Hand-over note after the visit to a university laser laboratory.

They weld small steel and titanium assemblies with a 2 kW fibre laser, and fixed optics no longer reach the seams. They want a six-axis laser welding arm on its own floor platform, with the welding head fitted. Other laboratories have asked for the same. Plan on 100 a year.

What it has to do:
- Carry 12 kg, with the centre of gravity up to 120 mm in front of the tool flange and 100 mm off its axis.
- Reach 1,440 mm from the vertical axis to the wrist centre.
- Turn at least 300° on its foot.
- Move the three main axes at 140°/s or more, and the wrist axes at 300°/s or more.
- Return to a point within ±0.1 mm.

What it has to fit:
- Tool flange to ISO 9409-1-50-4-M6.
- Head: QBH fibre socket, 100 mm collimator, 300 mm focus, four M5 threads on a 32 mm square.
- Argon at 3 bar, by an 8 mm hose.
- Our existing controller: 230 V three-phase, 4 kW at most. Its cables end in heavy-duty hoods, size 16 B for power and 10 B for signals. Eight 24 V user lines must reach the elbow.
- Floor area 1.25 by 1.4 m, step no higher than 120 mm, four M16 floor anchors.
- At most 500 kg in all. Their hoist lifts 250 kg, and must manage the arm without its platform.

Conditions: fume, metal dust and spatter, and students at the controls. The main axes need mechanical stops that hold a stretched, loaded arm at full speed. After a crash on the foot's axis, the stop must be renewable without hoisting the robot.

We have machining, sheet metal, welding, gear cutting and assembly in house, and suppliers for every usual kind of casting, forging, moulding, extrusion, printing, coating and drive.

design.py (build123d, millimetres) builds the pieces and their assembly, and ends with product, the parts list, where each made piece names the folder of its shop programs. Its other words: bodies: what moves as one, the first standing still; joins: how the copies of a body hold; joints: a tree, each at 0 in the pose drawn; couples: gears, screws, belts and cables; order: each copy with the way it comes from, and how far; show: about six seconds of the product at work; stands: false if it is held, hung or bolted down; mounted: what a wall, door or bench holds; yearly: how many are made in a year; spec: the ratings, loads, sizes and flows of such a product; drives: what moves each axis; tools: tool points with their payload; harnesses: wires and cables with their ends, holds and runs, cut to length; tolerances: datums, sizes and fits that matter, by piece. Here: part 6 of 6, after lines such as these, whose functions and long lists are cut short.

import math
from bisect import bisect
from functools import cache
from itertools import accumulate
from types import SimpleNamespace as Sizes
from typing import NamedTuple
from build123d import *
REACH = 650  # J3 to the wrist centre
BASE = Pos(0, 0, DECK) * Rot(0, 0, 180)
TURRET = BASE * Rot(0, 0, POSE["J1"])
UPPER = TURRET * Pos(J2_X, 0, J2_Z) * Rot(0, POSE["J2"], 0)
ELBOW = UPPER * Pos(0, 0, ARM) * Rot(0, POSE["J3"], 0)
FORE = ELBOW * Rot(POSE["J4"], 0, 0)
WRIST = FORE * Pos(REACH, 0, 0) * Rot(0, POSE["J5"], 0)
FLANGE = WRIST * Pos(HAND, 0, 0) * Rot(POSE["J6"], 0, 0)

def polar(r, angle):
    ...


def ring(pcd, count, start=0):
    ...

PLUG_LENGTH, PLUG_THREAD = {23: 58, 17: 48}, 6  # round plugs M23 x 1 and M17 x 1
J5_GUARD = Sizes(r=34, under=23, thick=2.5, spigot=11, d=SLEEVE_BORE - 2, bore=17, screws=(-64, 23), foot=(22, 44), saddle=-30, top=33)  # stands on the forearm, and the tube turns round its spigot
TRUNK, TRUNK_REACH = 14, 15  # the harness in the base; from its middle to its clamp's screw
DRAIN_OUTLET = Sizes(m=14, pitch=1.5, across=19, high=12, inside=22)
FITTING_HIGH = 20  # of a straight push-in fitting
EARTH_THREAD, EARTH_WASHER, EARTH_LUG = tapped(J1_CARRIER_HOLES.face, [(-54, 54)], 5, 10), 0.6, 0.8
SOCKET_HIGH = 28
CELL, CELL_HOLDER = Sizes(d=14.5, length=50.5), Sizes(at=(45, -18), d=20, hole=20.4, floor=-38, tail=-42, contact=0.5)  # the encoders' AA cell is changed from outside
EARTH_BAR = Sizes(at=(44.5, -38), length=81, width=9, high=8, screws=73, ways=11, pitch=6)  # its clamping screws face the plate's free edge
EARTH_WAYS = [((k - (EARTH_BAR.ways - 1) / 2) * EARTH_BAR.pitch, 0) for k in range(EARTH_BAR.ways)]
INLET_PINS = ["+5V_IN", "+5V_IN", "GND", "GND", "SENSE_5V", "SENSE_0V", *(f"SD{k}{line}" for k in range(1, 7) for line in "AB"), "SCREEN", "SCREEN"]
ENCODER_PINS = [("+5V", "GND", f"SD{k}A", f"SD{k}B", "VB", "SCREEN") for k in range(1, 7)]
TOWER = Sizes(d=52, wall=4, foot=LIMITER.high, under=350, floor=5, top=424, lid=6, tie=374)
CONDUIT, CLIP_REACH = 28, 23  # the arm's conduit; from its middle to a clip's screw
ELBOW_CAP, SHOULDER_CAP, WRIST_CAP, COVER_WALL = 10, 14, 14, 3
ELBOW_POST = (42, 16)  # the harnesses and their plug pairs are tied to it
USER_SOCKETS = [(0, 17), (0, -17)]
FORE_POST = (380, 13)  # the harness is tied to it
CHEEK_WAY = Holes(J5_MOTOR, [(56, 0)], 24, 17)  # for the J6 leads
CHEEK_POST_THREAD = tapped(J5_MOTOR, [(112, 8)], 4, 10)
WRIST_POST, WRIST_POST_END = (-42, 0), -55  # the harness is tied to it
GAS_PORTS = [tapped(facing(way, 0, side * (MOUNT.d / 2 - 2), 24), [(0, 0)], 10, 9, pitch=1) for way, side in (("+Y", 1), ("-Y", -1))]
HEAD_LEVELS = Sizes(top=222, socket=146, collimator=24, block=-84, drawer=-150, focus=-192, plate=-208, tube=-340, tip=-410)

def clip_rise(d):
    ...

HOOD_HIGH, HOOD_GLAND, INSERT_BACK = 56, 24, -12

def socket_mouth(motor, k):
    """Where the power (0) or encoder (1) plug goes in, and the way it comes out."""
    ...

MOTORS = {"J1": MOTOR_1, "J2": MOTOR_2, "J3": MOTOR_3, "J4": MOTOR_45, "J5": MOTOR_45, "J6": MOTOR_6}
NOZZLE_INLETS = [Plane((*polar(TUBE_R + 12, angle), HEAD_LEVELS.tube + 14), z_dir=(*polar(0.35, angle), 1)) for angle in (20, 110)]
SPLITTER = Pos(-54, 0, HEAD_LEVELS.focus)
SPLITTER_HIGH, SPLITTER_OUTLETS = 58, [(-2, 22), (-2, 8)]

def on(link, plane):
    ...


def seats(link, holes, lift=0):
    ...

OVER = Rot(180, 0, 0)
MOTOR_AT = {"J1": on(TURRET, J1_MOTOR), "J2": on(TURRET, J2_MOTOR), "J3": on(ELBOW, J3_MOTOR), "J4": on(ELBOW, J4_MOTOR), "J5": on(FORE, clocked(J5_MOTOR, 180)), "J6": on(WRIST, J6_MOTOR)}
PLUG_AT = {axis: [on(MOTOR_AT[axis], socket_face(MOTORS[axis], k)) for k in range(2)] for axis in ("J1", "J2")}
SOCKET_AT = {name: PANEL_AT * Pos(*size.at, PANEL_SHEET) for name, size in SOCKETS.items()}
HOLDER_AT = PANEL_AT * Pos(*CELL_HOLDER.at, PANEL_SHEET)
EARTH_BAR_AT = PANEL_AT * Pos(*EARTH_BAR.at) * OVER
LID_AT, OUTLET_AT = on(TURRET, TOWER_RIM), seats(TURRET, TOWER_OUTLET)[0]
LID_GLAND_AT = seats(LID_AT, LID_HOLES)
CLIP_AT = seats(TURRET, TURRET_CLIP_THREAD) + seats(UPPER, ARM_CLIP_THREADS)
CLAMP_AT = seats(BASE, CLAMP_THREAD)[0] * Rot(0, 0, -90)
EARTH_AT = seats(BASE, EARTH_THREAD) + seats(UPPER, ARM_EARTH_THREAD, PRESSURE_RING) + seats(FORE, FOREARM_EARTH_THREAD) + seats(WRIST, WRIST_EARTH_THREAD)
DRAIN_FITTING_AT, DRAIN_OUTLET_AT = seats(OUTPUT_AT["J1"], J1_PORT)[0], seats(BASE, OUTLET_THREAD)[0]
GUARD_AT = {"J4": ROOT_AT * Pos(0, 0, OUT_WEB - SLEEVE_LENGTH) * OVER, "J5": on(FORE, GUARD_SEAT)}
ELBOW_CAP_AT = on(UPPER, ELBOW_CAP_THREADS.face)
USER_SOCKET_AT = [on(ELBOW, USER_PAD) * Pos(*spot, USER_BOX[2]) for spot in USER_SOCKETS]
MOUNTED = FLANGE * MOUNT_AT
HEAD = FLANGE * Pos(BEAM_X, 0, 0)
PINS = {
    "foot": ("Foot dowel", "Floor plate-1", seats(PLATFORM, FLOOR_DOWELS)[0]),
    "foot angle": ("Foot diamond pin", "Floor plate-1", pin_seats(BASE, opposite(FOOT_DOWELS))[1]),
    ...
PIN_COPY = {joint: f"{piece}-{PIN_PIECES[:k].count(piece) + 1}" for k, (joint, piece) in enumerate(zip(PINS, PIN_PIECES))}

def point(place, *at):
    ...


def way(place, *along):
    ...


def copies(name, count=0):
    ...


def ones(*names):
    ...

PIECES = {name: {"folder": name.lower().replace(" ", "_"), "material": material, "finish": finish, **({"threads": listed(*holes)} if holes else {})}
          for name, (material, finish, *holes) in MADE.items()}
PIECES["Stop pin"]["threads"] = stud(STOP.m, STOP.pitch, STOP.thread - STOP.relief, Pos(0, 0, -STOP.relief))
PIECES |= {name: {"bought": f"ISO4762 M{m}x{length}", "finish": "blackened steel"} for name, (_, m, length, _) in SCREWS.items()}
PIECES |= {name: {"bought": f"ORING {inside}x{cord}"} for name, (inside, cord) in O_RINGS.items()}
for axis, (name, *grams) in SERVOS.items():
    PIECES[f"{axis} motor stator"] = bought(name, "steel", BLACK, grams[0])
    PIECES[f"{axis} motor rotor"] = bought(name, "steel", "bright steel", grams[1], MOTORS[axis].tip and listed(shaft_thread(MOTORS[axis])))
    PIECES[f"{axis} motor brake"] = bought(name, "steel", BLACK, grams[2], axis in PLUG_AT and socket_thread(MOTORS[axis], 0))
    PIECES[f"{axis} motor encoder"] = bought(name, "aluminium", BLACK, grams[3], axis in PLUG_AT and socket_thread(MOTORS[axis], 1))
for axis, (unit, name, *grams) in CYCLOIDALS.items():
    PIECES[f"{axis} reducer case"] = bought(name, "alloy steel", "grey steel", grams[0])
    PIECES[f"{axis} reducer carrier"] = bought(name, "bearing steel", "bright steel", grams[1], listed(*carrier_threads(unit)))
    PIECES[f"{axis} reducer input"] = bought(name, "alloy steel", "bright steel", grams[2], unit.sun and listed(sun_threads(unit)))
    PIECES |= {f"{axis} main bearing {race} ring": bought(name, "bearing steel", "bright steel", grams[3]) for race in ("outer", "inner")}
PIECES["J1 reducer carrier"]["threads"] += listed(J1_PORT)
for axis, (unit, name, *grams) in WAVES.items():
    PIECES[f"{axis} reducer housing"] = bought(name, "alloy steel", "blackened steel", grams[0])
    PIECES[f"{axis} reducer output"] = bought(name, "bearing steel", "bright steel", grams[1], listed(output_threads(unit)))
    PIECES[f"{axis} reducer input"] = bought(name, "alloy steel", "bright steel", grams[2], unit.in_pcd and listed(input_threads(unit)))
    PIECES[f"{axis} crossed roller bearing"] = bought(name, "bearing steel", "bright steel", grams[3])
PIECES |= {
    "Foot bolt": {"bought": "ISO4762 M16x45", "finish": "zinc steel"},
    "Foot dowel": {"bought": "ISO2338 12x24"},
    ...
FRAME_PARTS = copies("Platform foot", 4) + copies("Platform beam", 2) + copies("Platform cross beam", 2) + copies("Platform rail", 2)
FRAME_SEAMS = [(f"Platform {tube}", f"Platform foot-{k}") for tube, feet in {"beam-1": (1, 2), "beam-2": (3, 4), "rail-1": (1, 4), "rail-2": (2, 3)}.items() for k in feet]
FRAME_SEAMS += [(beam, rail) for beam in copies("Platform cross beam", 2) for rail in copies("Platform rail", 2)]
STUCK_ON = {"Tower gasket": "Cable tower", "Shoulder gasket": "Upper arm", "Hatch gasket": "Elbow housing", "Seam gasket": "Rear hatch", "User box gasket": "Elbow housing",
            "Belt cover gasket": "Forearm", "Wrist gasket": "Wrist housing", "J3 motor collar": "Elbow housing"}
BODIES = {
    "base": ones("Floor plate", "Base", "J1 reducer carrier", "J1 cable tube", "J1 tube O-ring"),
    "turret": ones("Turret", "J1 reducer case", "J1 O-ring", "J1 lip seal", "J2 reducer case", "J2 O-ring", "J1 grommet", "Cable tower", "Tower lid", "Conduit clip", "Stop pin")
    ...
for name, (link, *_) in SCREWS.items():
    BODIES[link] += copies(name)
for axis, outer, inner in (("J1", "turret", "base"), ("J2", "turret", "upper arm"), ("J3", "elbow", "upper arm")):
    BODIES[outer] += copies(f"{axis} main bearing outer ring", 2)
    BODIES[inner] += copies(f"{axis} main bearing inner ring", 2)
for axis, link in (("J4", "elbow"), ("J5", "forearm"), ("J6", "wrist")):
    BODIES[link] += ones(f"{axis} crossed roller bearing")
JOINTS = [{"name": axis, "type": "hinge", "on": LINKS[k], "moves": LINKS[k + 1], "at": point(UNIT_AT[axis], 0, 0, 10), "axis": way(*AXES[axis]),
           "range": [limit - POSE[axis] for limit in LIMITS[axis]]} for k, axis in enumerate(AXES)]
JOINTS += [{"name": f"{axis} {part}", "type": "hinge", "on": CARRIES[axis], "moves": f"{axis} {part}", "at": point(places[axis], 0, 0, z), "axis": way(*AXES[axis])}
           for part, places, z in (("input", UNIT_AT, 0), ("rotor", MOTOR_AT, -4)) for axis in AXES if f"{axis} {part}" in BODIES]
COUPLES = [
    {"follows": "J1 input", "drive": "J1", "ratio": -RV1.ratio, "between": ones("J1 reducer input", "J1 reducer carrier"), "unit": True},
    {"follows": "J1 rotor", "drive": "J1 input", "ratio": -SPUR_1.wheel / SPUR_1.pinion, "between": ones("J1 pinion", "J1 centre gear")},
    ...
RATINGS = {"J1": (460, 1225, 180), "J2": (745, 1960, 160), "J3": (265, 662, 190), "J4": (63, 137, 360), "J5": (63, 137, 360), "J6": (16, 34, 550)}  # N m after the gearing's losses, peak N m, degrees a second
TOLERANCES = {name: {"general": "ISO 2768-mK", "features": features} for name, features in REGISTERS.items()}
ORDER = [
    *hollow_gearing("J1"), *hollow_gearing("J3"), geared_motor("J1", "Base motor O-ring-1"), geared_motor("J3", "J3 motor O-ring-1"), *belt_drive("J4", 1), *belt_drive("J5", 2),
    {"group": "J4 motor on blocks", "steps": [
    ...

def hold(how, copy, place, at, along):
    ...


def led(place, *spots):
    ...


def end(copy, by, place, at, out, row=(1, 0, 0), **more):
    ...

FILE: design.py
def motor_plug(axis, k, name):
    mouth, out = socket_mouth(MOTORS[axis], k)
    part = "stator" if axis == "J3" else ("brake", "encoder")[k]
    more = {"fitted_in_place": True, "keyed": f"sleeve marked {axis}"}
    if axis in PLUG_AT:
        more["drawn"] = f"Motor {name} plug-{axis[1]}"
        mouth += out * PLUG_LENGTH[MOTORS[axis].plugs[k]]
    return end(f"{axis} motor {part}-1", LEADS[axis].plugs[k], MOTOR_AT[axis], mouth, out, (0, 0, 1), **more)


def contacts(name, first, last, row=6):
    """Crimp contacts in the back of a heavy-duty insert, so many to a row."""
    place = SOCKET_AT[name]
    spots = {str(k + 1): point(place, 24 * (k % row + 0.5) / row - 12, (36 * (k // row) - 100) / row, INSERT_BACK) for k in range(first - 1, last)}
    return end(f"{name} socket-1", "ferrule", place, (0, 0, INSERT_BACK), (0, 0, -1), pins=spots)


def covered(cover, *via):
    return {"via": list(via), "cover": cover}


def motor_loop(plug, length, *spots):
    """The leads of J1 and J2 stand in open loops over the turret."""
    return covered("conduit 7", f"{plug} gland", length, *led(TURRET, *spots), plug)


def inline_plugs(side, other):
    """One half of each plug pair in the elbow."""
    return {name: end("Elbow housing-1", by, ELBOW, at, (side, 0, 0), (0, 0, 1), mates=f"{other}.{name}", fitted_in_place=True) for name, (by, at) in INLINE.items()}


def power_pins(plug, columns, group=0):
    """U, V, W, earth and the brake's pair in a plug. In one of two rows, a column that is empty or earthed parts the 24 V from the windings."""
    first = 2 * group + 1
    numbers = (first, first + columns, first + 1, first + 1 + columns, columns - group, 2 * columns - group) if columns else (1, 2, 6, 3, 4, 5)
    return [f"{plug}.{pin}" for pin in numbers]


def motor_wires(axis, starts, ends):
    """Windings, earth and brake of one motor. Its three phases are laid up as a twisted triple"""
    leads = LEADS[axis]
    cores = [(f"{axis}_{phase}", colour, *leads.winding) for phase, colour in PHASES.items()]
    cores += [("PE", "green-yellow", leads.winding[0], 0), (f"{axis}_BRAKE", "orange", *leads.brake), ("BRAKE_0V", "blue", *leads.brake)]
    return [[net, start, finish, f"AWG{gauge} {FLEX} {colour}", amps] for (net, colour, gauge, amps), start, finish in zip(cores, starts, ends)]


def encoder_cable(k, start, finish):
    """An encoder's cable between two plugs, each given with its group of six pins; the sixth takes the screen's drain wire."""
    cores = [[net, str(6 * start[1] + pin), str(6 * finish[1] + pin), colour, amps] for pin, (net, (colour, amps)) in enumerate(zip(ENCODER_PINS[k], ENCODER_CORES.items()), 1)]
    return {"kind": "6x0.08 screened robot cable, torsion grade, twisted pairs", "d": 3, "from": start[0], "to": finish[0], "cores": cores}


def encoder_pairs(k, start, finish):
    """The same lines as three thin screened pairs; their drain wires are joined at the sixth pin."""
    cable = encoder_cable(k, start, finish)
    return [cable | {"kind": "2x0.08 screened robot cable, torsion grade, twisted pair", "d": 1.8, "cores": cable["cores"][first:first + 2]} for first in (0, 2, 4)]


def motor_plugs(axes):
    return {f"{axis} {name}": motor_plug(axis, k, name) for axis in axes for k, name in enumerate(("power", "encoder"))}


INLINE_COLUMNS = 8
INLINE = {"wrist power": (f"Micro-Fit 2x{INLINE_COLUMNS}", (ELBOW_POST[0] - 6, 56, 13.5 - ELBOW_POST[1])), "wrist encoders": ("Micro-Fit 2x6", (ELBOW_POST[0] - 6, 56, -12 - ELBOW_POST[1]))}
LEADS = {  # plugs for power and encoder; gauge and amps of windings and brake
    "J1": Sizes(plugs=("M23 6", "M17 6"), winding=(18, 6), brake=(24, 0.8)),
    "J2": Sizes(plugs=("M23 6", "M17 6"), winding=(16, 8), brake=(24, 0.9)),
    "J3": Sizes(plugs=("Mini-Fit 2x4", "JST PH 6"), winding=(18, 4), brake=(24, 0.5)),  # with 13 A contacts
    "J4": Sizes(plugs=("Micro-Fit 2x4", "JST PH 6"), winding=(22, 2.6), brake=(26, 0.3)),
    "J5": Sizes(plugs=("Micro-Fit 2x4", "JST PH 6"), winding=(22, 2.6), brake=(26, 0.3)),
    "J6": Sizes(plugs=("Micro-Fit 2x4", "JST GH 6"), winding=(24, 1.3), brake=(26, 0.3)),
}
FLEX = "PTFE flex 600 V"
BOND = f"AWG18 {FLEX} green-yellow"
PHASES = {"U": "red", "V": "white", "W": "black"}
ENCODER_CORES = {"red": 0.1, "black": 0.1, "blue": 0.02, "violet": 0.02, "orange": 0.02, "grey": 0}
WRIST_AXES = ["J5", "J6"]  # their leads part at two plug pairs in the elbow, so that the forearm and the J4 belt come off
USER_PIN, BRAKE_PIN = len(INLET_PINS), len(INLET_PINS) + 8  # in the signal socket, these lines follow so many others
ARM_WIRES = [["PE", "power earth.1", "earth bar.1", "2.5 mm2 green-yellow", 0], ["PE", "earth bar.2", "earth.1", "2.5 mm2 green-yellow", 0],
             ["PE", "earth bar.3", "arm earth.1", BOND, 0]]
FOREARM_WIRES, ARM_CABLES, FOREARM_CABLES = [], [], []
for k, link in enumerate(("forearm", "wrist")):
    contact = f"wrist power.{5 + k * INLINE_COLUMNS}"
    ARM_WIRES.append(["PE", f"earth bar.{4 + len(LEADS) + k}", contact, BOND, 0])
    FOREARM_WIRES.append(["PE", contact, f"{link} earth.1", BOND, 0])
for k, axis in enumerate(LEADS):
    power, encoder = power_pins(f"{axis} power", 0 if axis in PLUG_AT else 4), (f"{axis} encoder", 0)
    if axis in WRIST_AXES:
        pairs = power_pins("wrist power", INLINE_COLUMNS, WRIST_AXES.index(axis)), ("wrist encoders", WRIST_AXES.index(axis))
        FOREARM_WIRES += motor_wires(axis, pairs[0], power)
        FOREARM_CABLES += encoder_pairs(k, pairs[1], encoder)
        power, encoder = pairs
    at_base = [*(f"power.{3 * k + pin}" for pin in (1, 2, 3)), f"earth bar.{4 + k}", *(f"signal.{BRAKE_PIN + 2 * k + pin}" for pin in (1, 2))]
    ARM_WIRES += motor_wires(axis, at_base, power)
    ARM_CABLES.append(encoder_cable(k, (f"encoders {k // 3 + 1}", k % 3), encoder))
PANEL_WIRES = []
for pin, net in enumerate(INLET_PINS, 1):
    colour, amps = {"+5V_IN": ("red", 0.3), "GND": ("black", 0.3), "SCREEN": ("grey", 0)}.get(net, ("blue" if pin % 2 else "violet", 0.02))
    PANEL_WIRES.append([net, f"signal.{pin}", f"inlet.{pin}", f"AWG26 PTFE {colour}", amps])
ARM_WIRES += [[f"USER{4 * k + pin}", f"signal.{USER_PIN + 4 * k + pin}", f"user {k + 1}.{pin}", f"AWG26 {FLEX} {colour}", 0.3]
              for k in range(2) for pin, colour in enumerate(("brown", "white", "blue", "black"), 1)]
PANEL_HARNESS = {
    "name": "Panel",
    "after": "Board screw-1",
    "ends": {"signal": contacts("Signal", 1, USER_PIN), "inlet": {"board": "Battery board-1", "ref": "J1"}},
    "runs": [covered("twisted", "signal", 115, "inlet")],
    "wires": PANEL_WIRES,
}
CELL_HARNESS = {
    "name": "Cell",
    "after": "Board screw-1",
    "ends": {"holder": end("Cell holder-1", "solder", HOLDER_AT, (0, 0, CELL_HOLDER.tail), (0, 0, -1), pitch=8), "board": {"board": "Battery board-1", "ref": "J4"}},
    "runs": [covered("twisted", "holder", 65, "board")],
    "wires": [["VCELL", "holder.1", "board.1", "AWG26 PTFE red", 0.01], ["GND", "holder.2", "board.2", "AWG26 PTFE black", 0.01]],
}
LID_GLANDS = {"J2 encoder": 70, "J2 power": 70, "J1 encoder": 80, "J1 power": 80}  # with the length of each lead from the tie
ARM_HARNESS = {
    "name": "Arm",
    "after": "J6 housing screw-1",
    "ends": {
        "power": contacts("Power", 1, 3 * len(LEADS), row=3),
        "signal": contacts("Signal", USER_PIN + 1, BRAKE_PIN + 2 * len(LEADS)),
        "power earth": end("Power socket-1", "ferrule", SOCKET_AT["Power"], (0, 36, INSERT_BACK), (0, 0, -1)),
        "earth bar": end("Earth bar-1", "ferrule", EARTH_BAR_AT, (0, 0, EARTH_BAR.high), (0, 0, 1),
                         pins={str(pin): point(EARTH_BAR_AT, *spot, EARTH_BAR.high) for pin, spot in enumerate(EARTH_WAYS, 1)}),
        "earth": end("Earth screw-1", "ring M5", EARTH_AT[0], (0, 0, EARTH_WASHER), (-0.7, -0.7, 0), (0, 0, 1)),
        "arm earth": end("Arm earth screw-1", "ring M5", EARTH_AT[1], (0, 0, EARTH_WASHER), (*polar(-1, 15), 0), (0, 0, 1)),
        **{f"encoders {k}": {"board": "Battery board-1", "ref": f"J{k + 1}", "keyed": f"sleeve marked {axes}"} for k, axes in enumerate(("J1-J3", "J4-J6"), 1)},
        **motor_plugs(axis for axis in LEADS if axis not in WRIST_AXES),
        **inline_plugs(1, "Forearm"),
        **{f"user {k}": end(f"User socket-{k}", "solder", place, (0, 0, -15), (0, 0, -1), pins={str(pin): point(place, *spot, -15) for pin, spot in enumerate(ring(5, 4, 45), 1)})
           for k, place in enumerate(USER_SOCKET_AT, 1)},
    },
    "holds": {
        "base": hold("by", "Harness clamp-1", CLAMP_AT, (TRUNK_REACH, 0, clip_rise(TRUNK)), (0, 1, 0)),
        "turret": hold("tie", "Cable tower-1", TURRET, (0, 0, TOWER.tie), (0, 0, 1)),
        "outlet": hold("by", "Conduit gland-2", OUTLET_AT, (0, 0, 14), (0, 0, 1)),
        **{f"{plug} gland": hold("by", f"Lid gland-{k + 1}", LID_GLAND_AT[k], (0, 0, 10), (0, 0, 1)) for k, plug in enumerate(LID_GLANDS)},
        **{f"clip {k}": hold("by", f"Conduit clip-{k}", place, (CLIP_REACH, 0, clip_rise(CONDUIT)), (0, 1, 0)) for k, place in enumerate(CLIP_AT, 1)},
        "gland": hold("by", "Conduit gland-1", ELBOW_CAP_AT, (0, 0, ELBOW_CAP + 14), (0, 0, -1)),
        "elbow": hold("tie", "Elbow housing-1", ELBOW, (ELBOW_POST[0], 24, 14 - ELBOW_POST[1]), (0.8, -0.6, 0)),
        "fork": {"at": point(ELBOW, 16, 32, 42), "along": way(ELBOW, -1, 0, 0)},
    },

    "runs": [
        covered("braid", "power", 240, "base"), covered("braid", "signal", 230, "base"), covered("ties", "encoders 1", 215, "base"), covered("ties", "encoders 2", 215, "base"),
        covered("braid", "earth bar", 240, "base"), ["power earth", 175, "earth bar", 290, *led(BASE, (-205, 50, 80), (-160, 60, 40), (-110, 30, 60)), "earth"],
        ["base", 430, *led(BASE, (-34, 0, 54), (0, 0, 105), (0, 0, 235)), "turret"],
        *[["turret", length, f"{plug} gland"] for plug, length in LID_GLANDS.items()],
        motor_loop("J1 power", 725, (5, -10, 540), (-60, 50, 630), (-115, 165, 608), (-122, 250, 495), (-110, 225, 390)),
        motor_loop("J1 encoder", 550, (-22, -10, 520), (-70, 45, 595), (-108, 145, 585), (-114, 208, 510), (-108, 185, 440)),
        motor_loop("J2 power", 800, (-8, 30, 530), (15, 105, 590), (0, 175, 555), (-30, 220, 455), (-30, 245, 336), (15, 235, 240), (80, 205, 212)),
        motor_loop("J2 encoder", 965, (30, 30, 570), (114, 85, 630), (238, 145, 605), (328, 205, 520), (370, 246, 345), (335, 242, 235)),
        covered("braid", "turret", 150, *led(TURRET, (-4, -32, 410)), "outlet"), covered("conduit 21", "outlet", 133, "clip 1"),
        covered("conduit 21", "clip 1", 630, *led(TURRET, (50, -235, 230), (190, -220, 200), (285, -205, 290), (270, -195, 420)), "clip 2", 181, "clip 3", 520,
                *led(UPPER, (28, -220, 415), (20, -300, 475), (12, -352, 545), (6, -335, 610), (2, -280, 620)), "gland"),
        ["gland", 120, "arm earth"], ["gland", 255, *led(ELBOW, (0, -100, 0), (0, -22, 0), (3, 8, 0), (20, 28, -2)), "elbow"],
        covered("braid", "elbow", 108, *led(ELBOW, (60, 14, 16), (44, 24, 38)), "fork"),
        covered("sleeve", "fork", 105, "J3 power"), ["fork", 115, "J3 encoder"],
        covered("sleeve", "fork", 105, *led(ELBOW, (-16, 46, 42)), "J4 power"), ["fork", 120, *led(ELBOW, (-36, 42, 46)), "J4 encoder"],
        *[covered("sleeve", "fork", 205, *led(ELBOW, (-50, y + 8, 44), (-102, y, 70)), f"user {k}") for k, (_, y) in enumerate(USER_SOCKETS, 1)],
        covered("sleeve", "elbow", 72, *led(ELBOW, (58, 24, -4), (66, 42, -3)), "wrist power"), ["elbow", 94, *led(ELBOW, (60, 16, -16), (70, 32, -30)), "wrist encoders"],
    ],
    "wires": ARM_WIRES,
    "cables": ARM_CABLES,
}
FOREARM_HARNESS = {
    "name": "Forearm",
    "after": "J6 housing screw-1",
    "ends": {
        **inline_plugs(-1, "Arm"),
        **motor_plugs(WRIST_AXES),
        "forearm earth": end("Forearm earth screw-1", "ring M5", EARTH_AT[2], (0, 0, EARTH_WASHER), (0, 1, 0), (0, 0, 1)),
        "wrist earth": end("Wrist earth screw-1", "ring M5", EARTH_AT[3], (0, 0, EARTH_WASHER), (*polar(-1, 100), 0), (0, 0, 1)),
    },
    "holds": {
        "post": hold("tie", "Elbow housing-1", ELBOW, (ELBOW_POST[0] + 5, 28, -9.5 - ELBOW_POST[1]), (0.68, -0.64, 0.36)),
        "forearm": hold("tie", "Forearm-1", FORE, (FORE_POST[0], -4, 10 - FORE_POST[1]), (0.8, 0.6, 0)),
        "way": {"at": point(seats(FORE, CHEEK_WAY)[0], 0, 0, -10), "along": way(FORE, 0, 1, 0)},
        "cheek": hold("tie", "Cable post-1", seats(FORE, CHEEK_POST_THREAD)[0], (0, -7, 28), (0.9, 0, 0.4)),
        "guard": hold("tie", "J5 cable guard-1", GUARD_AT["J5"], (J5_GUARD.saddle, 0, J5_GUARD.top + 3), (1, 0, 0)),
        "wrist": hold("tie", "Wrist housing-1", WRIST, (WRIST_POST[0] + 3, WRIST_POST_END + 7, 6), (0, -1, 0)),
    },
    "runs": [
        covered("sleeve", "wrist power", 100, *led(ELBOW, (4, 50, -26)), "post"), ["wrist encoders", 138, *led(ELBOW, (0, 60, -52)), "post"],
        ["post", 368, *led(ELBOW, (84, 0, -5), (155, 0, 0)), "forearm"],
        covered("sleeve", "forearm", 140, *led(FORE, (400, 20, -10), (404, 34, -34), (416, 10, -44)), "J5 power"),
        ["forearm", 170, *led(FORE, (400, 22, -12), (398, 24, -40), (412, -14, -45)), "J5 encoder"],
        covered("braid", "forearm", 205, *led(FORE, (420, 18, 41), (480, 25, 41)), "way"), ["way", 45, "forearm earth"], covered("braid", "way", 78, "cheek", 57, "guard"),
        ["guard", 194, *led(FORE, (REACH + 2, 92, 0), (REACH, 26, 0)), *led(WRIST, (-28, -16, 8)), "wrist"],
        covered("sleeve", "wrist", 114, *led(WRIST, (-24, -62, 0), (18, -54, -20)), "J6 power"), ["wrist", 100, *led(WRIST, (-26, -62, 0), (4, -46, -20)), "J6 encoder"],
        ["wrist", 90, *led(WRIST, (-30, -61, 8), (-16, -42, 8)), "wrist earth"],
    ],
    "wires": FOREARM_WIRES,
    "cables": FOREARM_CABLES,
}


def core(net, amps):
    if net == "PE":
        return "green-yellow 2.5 mm2"
    return "black" + (" 2.5 mm2" if amps > 6 else " 1.5 mm2" if amps > 2 else "")


def trunk(name, amps, kind, d, length, *spots):
    """A cable from the controller, as far as it lies on the platform; its screen is clamped in the hood's gland."""
    plug = end(f"{name} socket-1", "heavy-duty", SOCKET_AT[name], (0, 0, SOCKET_HIGH + HOOD_HIGH + HOOD_GLAND), (0, 0, 1), drawn=f"{name} plug-1", amps=amps, keyed="size of the hood")
    lines = [(net, "PE" if net == "PE" else start.split(".")[1], load) for net, start, _, _, load in PANEL_WIRES + ARM_WIRES if start.startswith(name.lower())]
    cores = [[net, pin, pin, core(net, load), load] for net, pin, load in lines]  # the power cable is a hybrid, named by its thinnest cores
    return {"name": f"{name} cable", "after": f"{name} plug-1", "ends": {"plug": plug, "cabinet": {"by": "open", "at": point(BASE, *spots[-1]), "out": way(BASE, 0.3, 0.95, 0)}},
            "runs": [["plug", length, *led(BASE, *spots[:-1]), "cabinet"]], "cables": [{"kind": kind, "d": d, "from": "plug", "to": "cabinet", "cores": cores}]}


def hose(name, d, length, start, finish, *spots):
    return {"name": name, "ends": {"in": end(start[0], "fitting", start[1], (0, 0, 0), (0, 0, 1)), "out": end(finish[0], "fitting", finish[1], (0, 0, 0), (0, 0, 1))},
            "runs": [["in", length, *led(HEAD, *spots), "out"]], "cables": [{"kind": f"black PU hose {d}x{d - 2}", "d": d, "from": "in", "to": "out"}]}


SPLITTER_AT = HEAD * SPLITTER
OUTLETS = [("Head gas splitter-1", SPLITTER_AT * Pos(*spot, -14) * OVER) for spot in SPLITTER_OUTLETS]
HARNESSES = [
    PANEL_HARNESS,
    CELL_HARNESS,
    ARM_HARNESS,
    FOREARM_HARNESS,
    trunk("Power", 16, "grey 19x0.75 screened motor cable 600 V", 20, 905,
          (-440, -95, 62), (-490, -200, 45), (-475, -300, 22), (-390, -338, 11), (-260, -400, 10), (-200, -530, 10), (-210, -650, 10)),
    trunk("Signal", 10, "grey 40x0.25 screened cable, twisted pairs", 14, 965,
          (-460, -55, 62), (-520, -200, 45), (-500, -320, 20), (-400, -365, 9), (-280, -425, 8), (-230, -530, 8), (-240, -640, 8)),
    hose("Drain hose", 8, 125, ("Drain fitting-1", DRAIN_FITTING_AT * Pos(0, 0, FITTING_HIGH)), ("Drain outlet-1", DRAIN_OUTLET_AT * Pos(0, 0, -DRAIN_OUTLET.inside) * OVER)) | {"after": "Drain outlet-1"},
    hose("Gas hose", 8, 86, ("Gas fitting-1", on(MOUNTED, GAS_PORTS[1].face.offset(FITTING_HIGH))), ("Head gas splitter-1", SPLITTER_AT * Pos(0, 0, SPLITTER_HIGH))),
    hose("Front nozzle hose", 6, 195, OUTLETS[0], ("Head nozzle tube-1", on(HEAD, NOZZLE_INLETS[0])), (-40, 48, -245), (10, 56, -255), (42, 30, -280)),
    hose("Side nozzle hose", 6, 140, OUTLETS[1], ("Head nozzle tube-1", on(HEAD, NOZZLE_INLETS[1]))),
]

product = {
    "name": "Six-axis laser welding robot arm, 12 kg payload",
    "yearly": 100,
    "pieces": PIECES,
    "bodies": BODIES,
    "joins": [
        *[["Floor plate-1", part, "weld"] for part in FRAME_PARTS],  # MAG stitch welds
        *[[*pair, "weld"] for pair in (*FRAME_SEAMS, *zip(copies("Platform foot", 4), copies("Anchor plate", 4)))],  # all round
        *[[*ones(*pair), "glue"] for pair in STUCK_ON.items()],
        *[[pad, "Stop blade-1", "glue"] for pad in copies("Stop buffer", 2)],
        ["J4 cable guard-1", "Wrist cable tube-1", "glue"],
        ["J1 grommet-1", "Turret-1", "press"],  # pushed in by hand, over the cable tube
        *[[PIN_COPY[joint], host, "press"] for joint, (_, host, _) in PINS.items()],  # a round dowel's m6 in H7 is a driving fit, and its blind holes keep it
        *[[insert, "Cable tower-1", "press"] for insert in copies("Tower insert", 4) + copies("Tower sleeve", 4)],  # set hot
        *[[sleeve, "J5 cable guard-1", "press"] for sleeve in copies("Guard sleeve", 2)],
        ["J4 support bearing inner ring-1", "Forearm root-1", "press"],
        ["J1 lip seal-1", "Turret-1", "press"],
        ["J3 lip seal-1", "Elbow housing-1", "press"],
        ["Wrist cable tube-1", "Forearm root-1", "press"],
        ["Wrist cable tube-2", "Wrist housing-1", "press"],
        *[[f"{name} plug-1", f"{name} socket-1", "snap"] for name in ("Power", "Signal")],  # locking levers, which are swung over the hood's lugs by hand
    ],
    "tolerances": TOLERANCES,
    "joints": JOINTS,
    "couples": COUPLES,
    "drives": [{"joint": axis, "by": ones(f"{axis} motor stator", f"{axis} motor rotor"), "rated": rated, "peak": peak, "speed": speed, "brake": True} for axis, (rated, peak, speed) in RATINGS.items()],
    "tools": [{"on": "Tool flange-1", "at": point(FLANGE, 0, 0, 0), "payload_kg": 12}],
    "harnesses": HARNESSES,
    "order": ORDER,
    "show": [
        {"move": {"J1": -60, "J2": 20, "J3": -45, "J4": -52, "J5": 39, "J6": 38}, "seconds": 1.6},
        {"move": {"J1": -120, "J2": 20, "J3": -45, "J4": -52, "J5": 39, "J6": 38}, "seconds": 2, "steady": True},
        {"move": {"J1": 55, "J2": -10, "J3": -50, "J4": -20, "J5": 70, "J6": 10}, "seconds": 1.6},
        {"move": {"J1": 0, "J2": 0, "J3": 0, "J4": 0, "J5": 0, "J6": 0}, "seconds": 1.2},
    ],
    "stands": False,
    "mounted": copies("Anchor plate", 4),  # by four M16 anchors, which belong to the floor
    # Mass is an estimate: about 155 kg of arm, 5 kg of head with bracket and 275 kg of platform.
    "spec": {"grams": 435000, "volts": 230, "watts": 4000, "mates": [["Tool flange-1", "PCD 50"]],
             "flows": [{"of": "argon", "bar": 3, "in": point(on(MOUNTED, GAS_PORTS[0].face), 0, 0, 52), "out": point(HEAD, 0, 0, HEAD_LEVELS.tip + 3), "bore": 3}]},
}
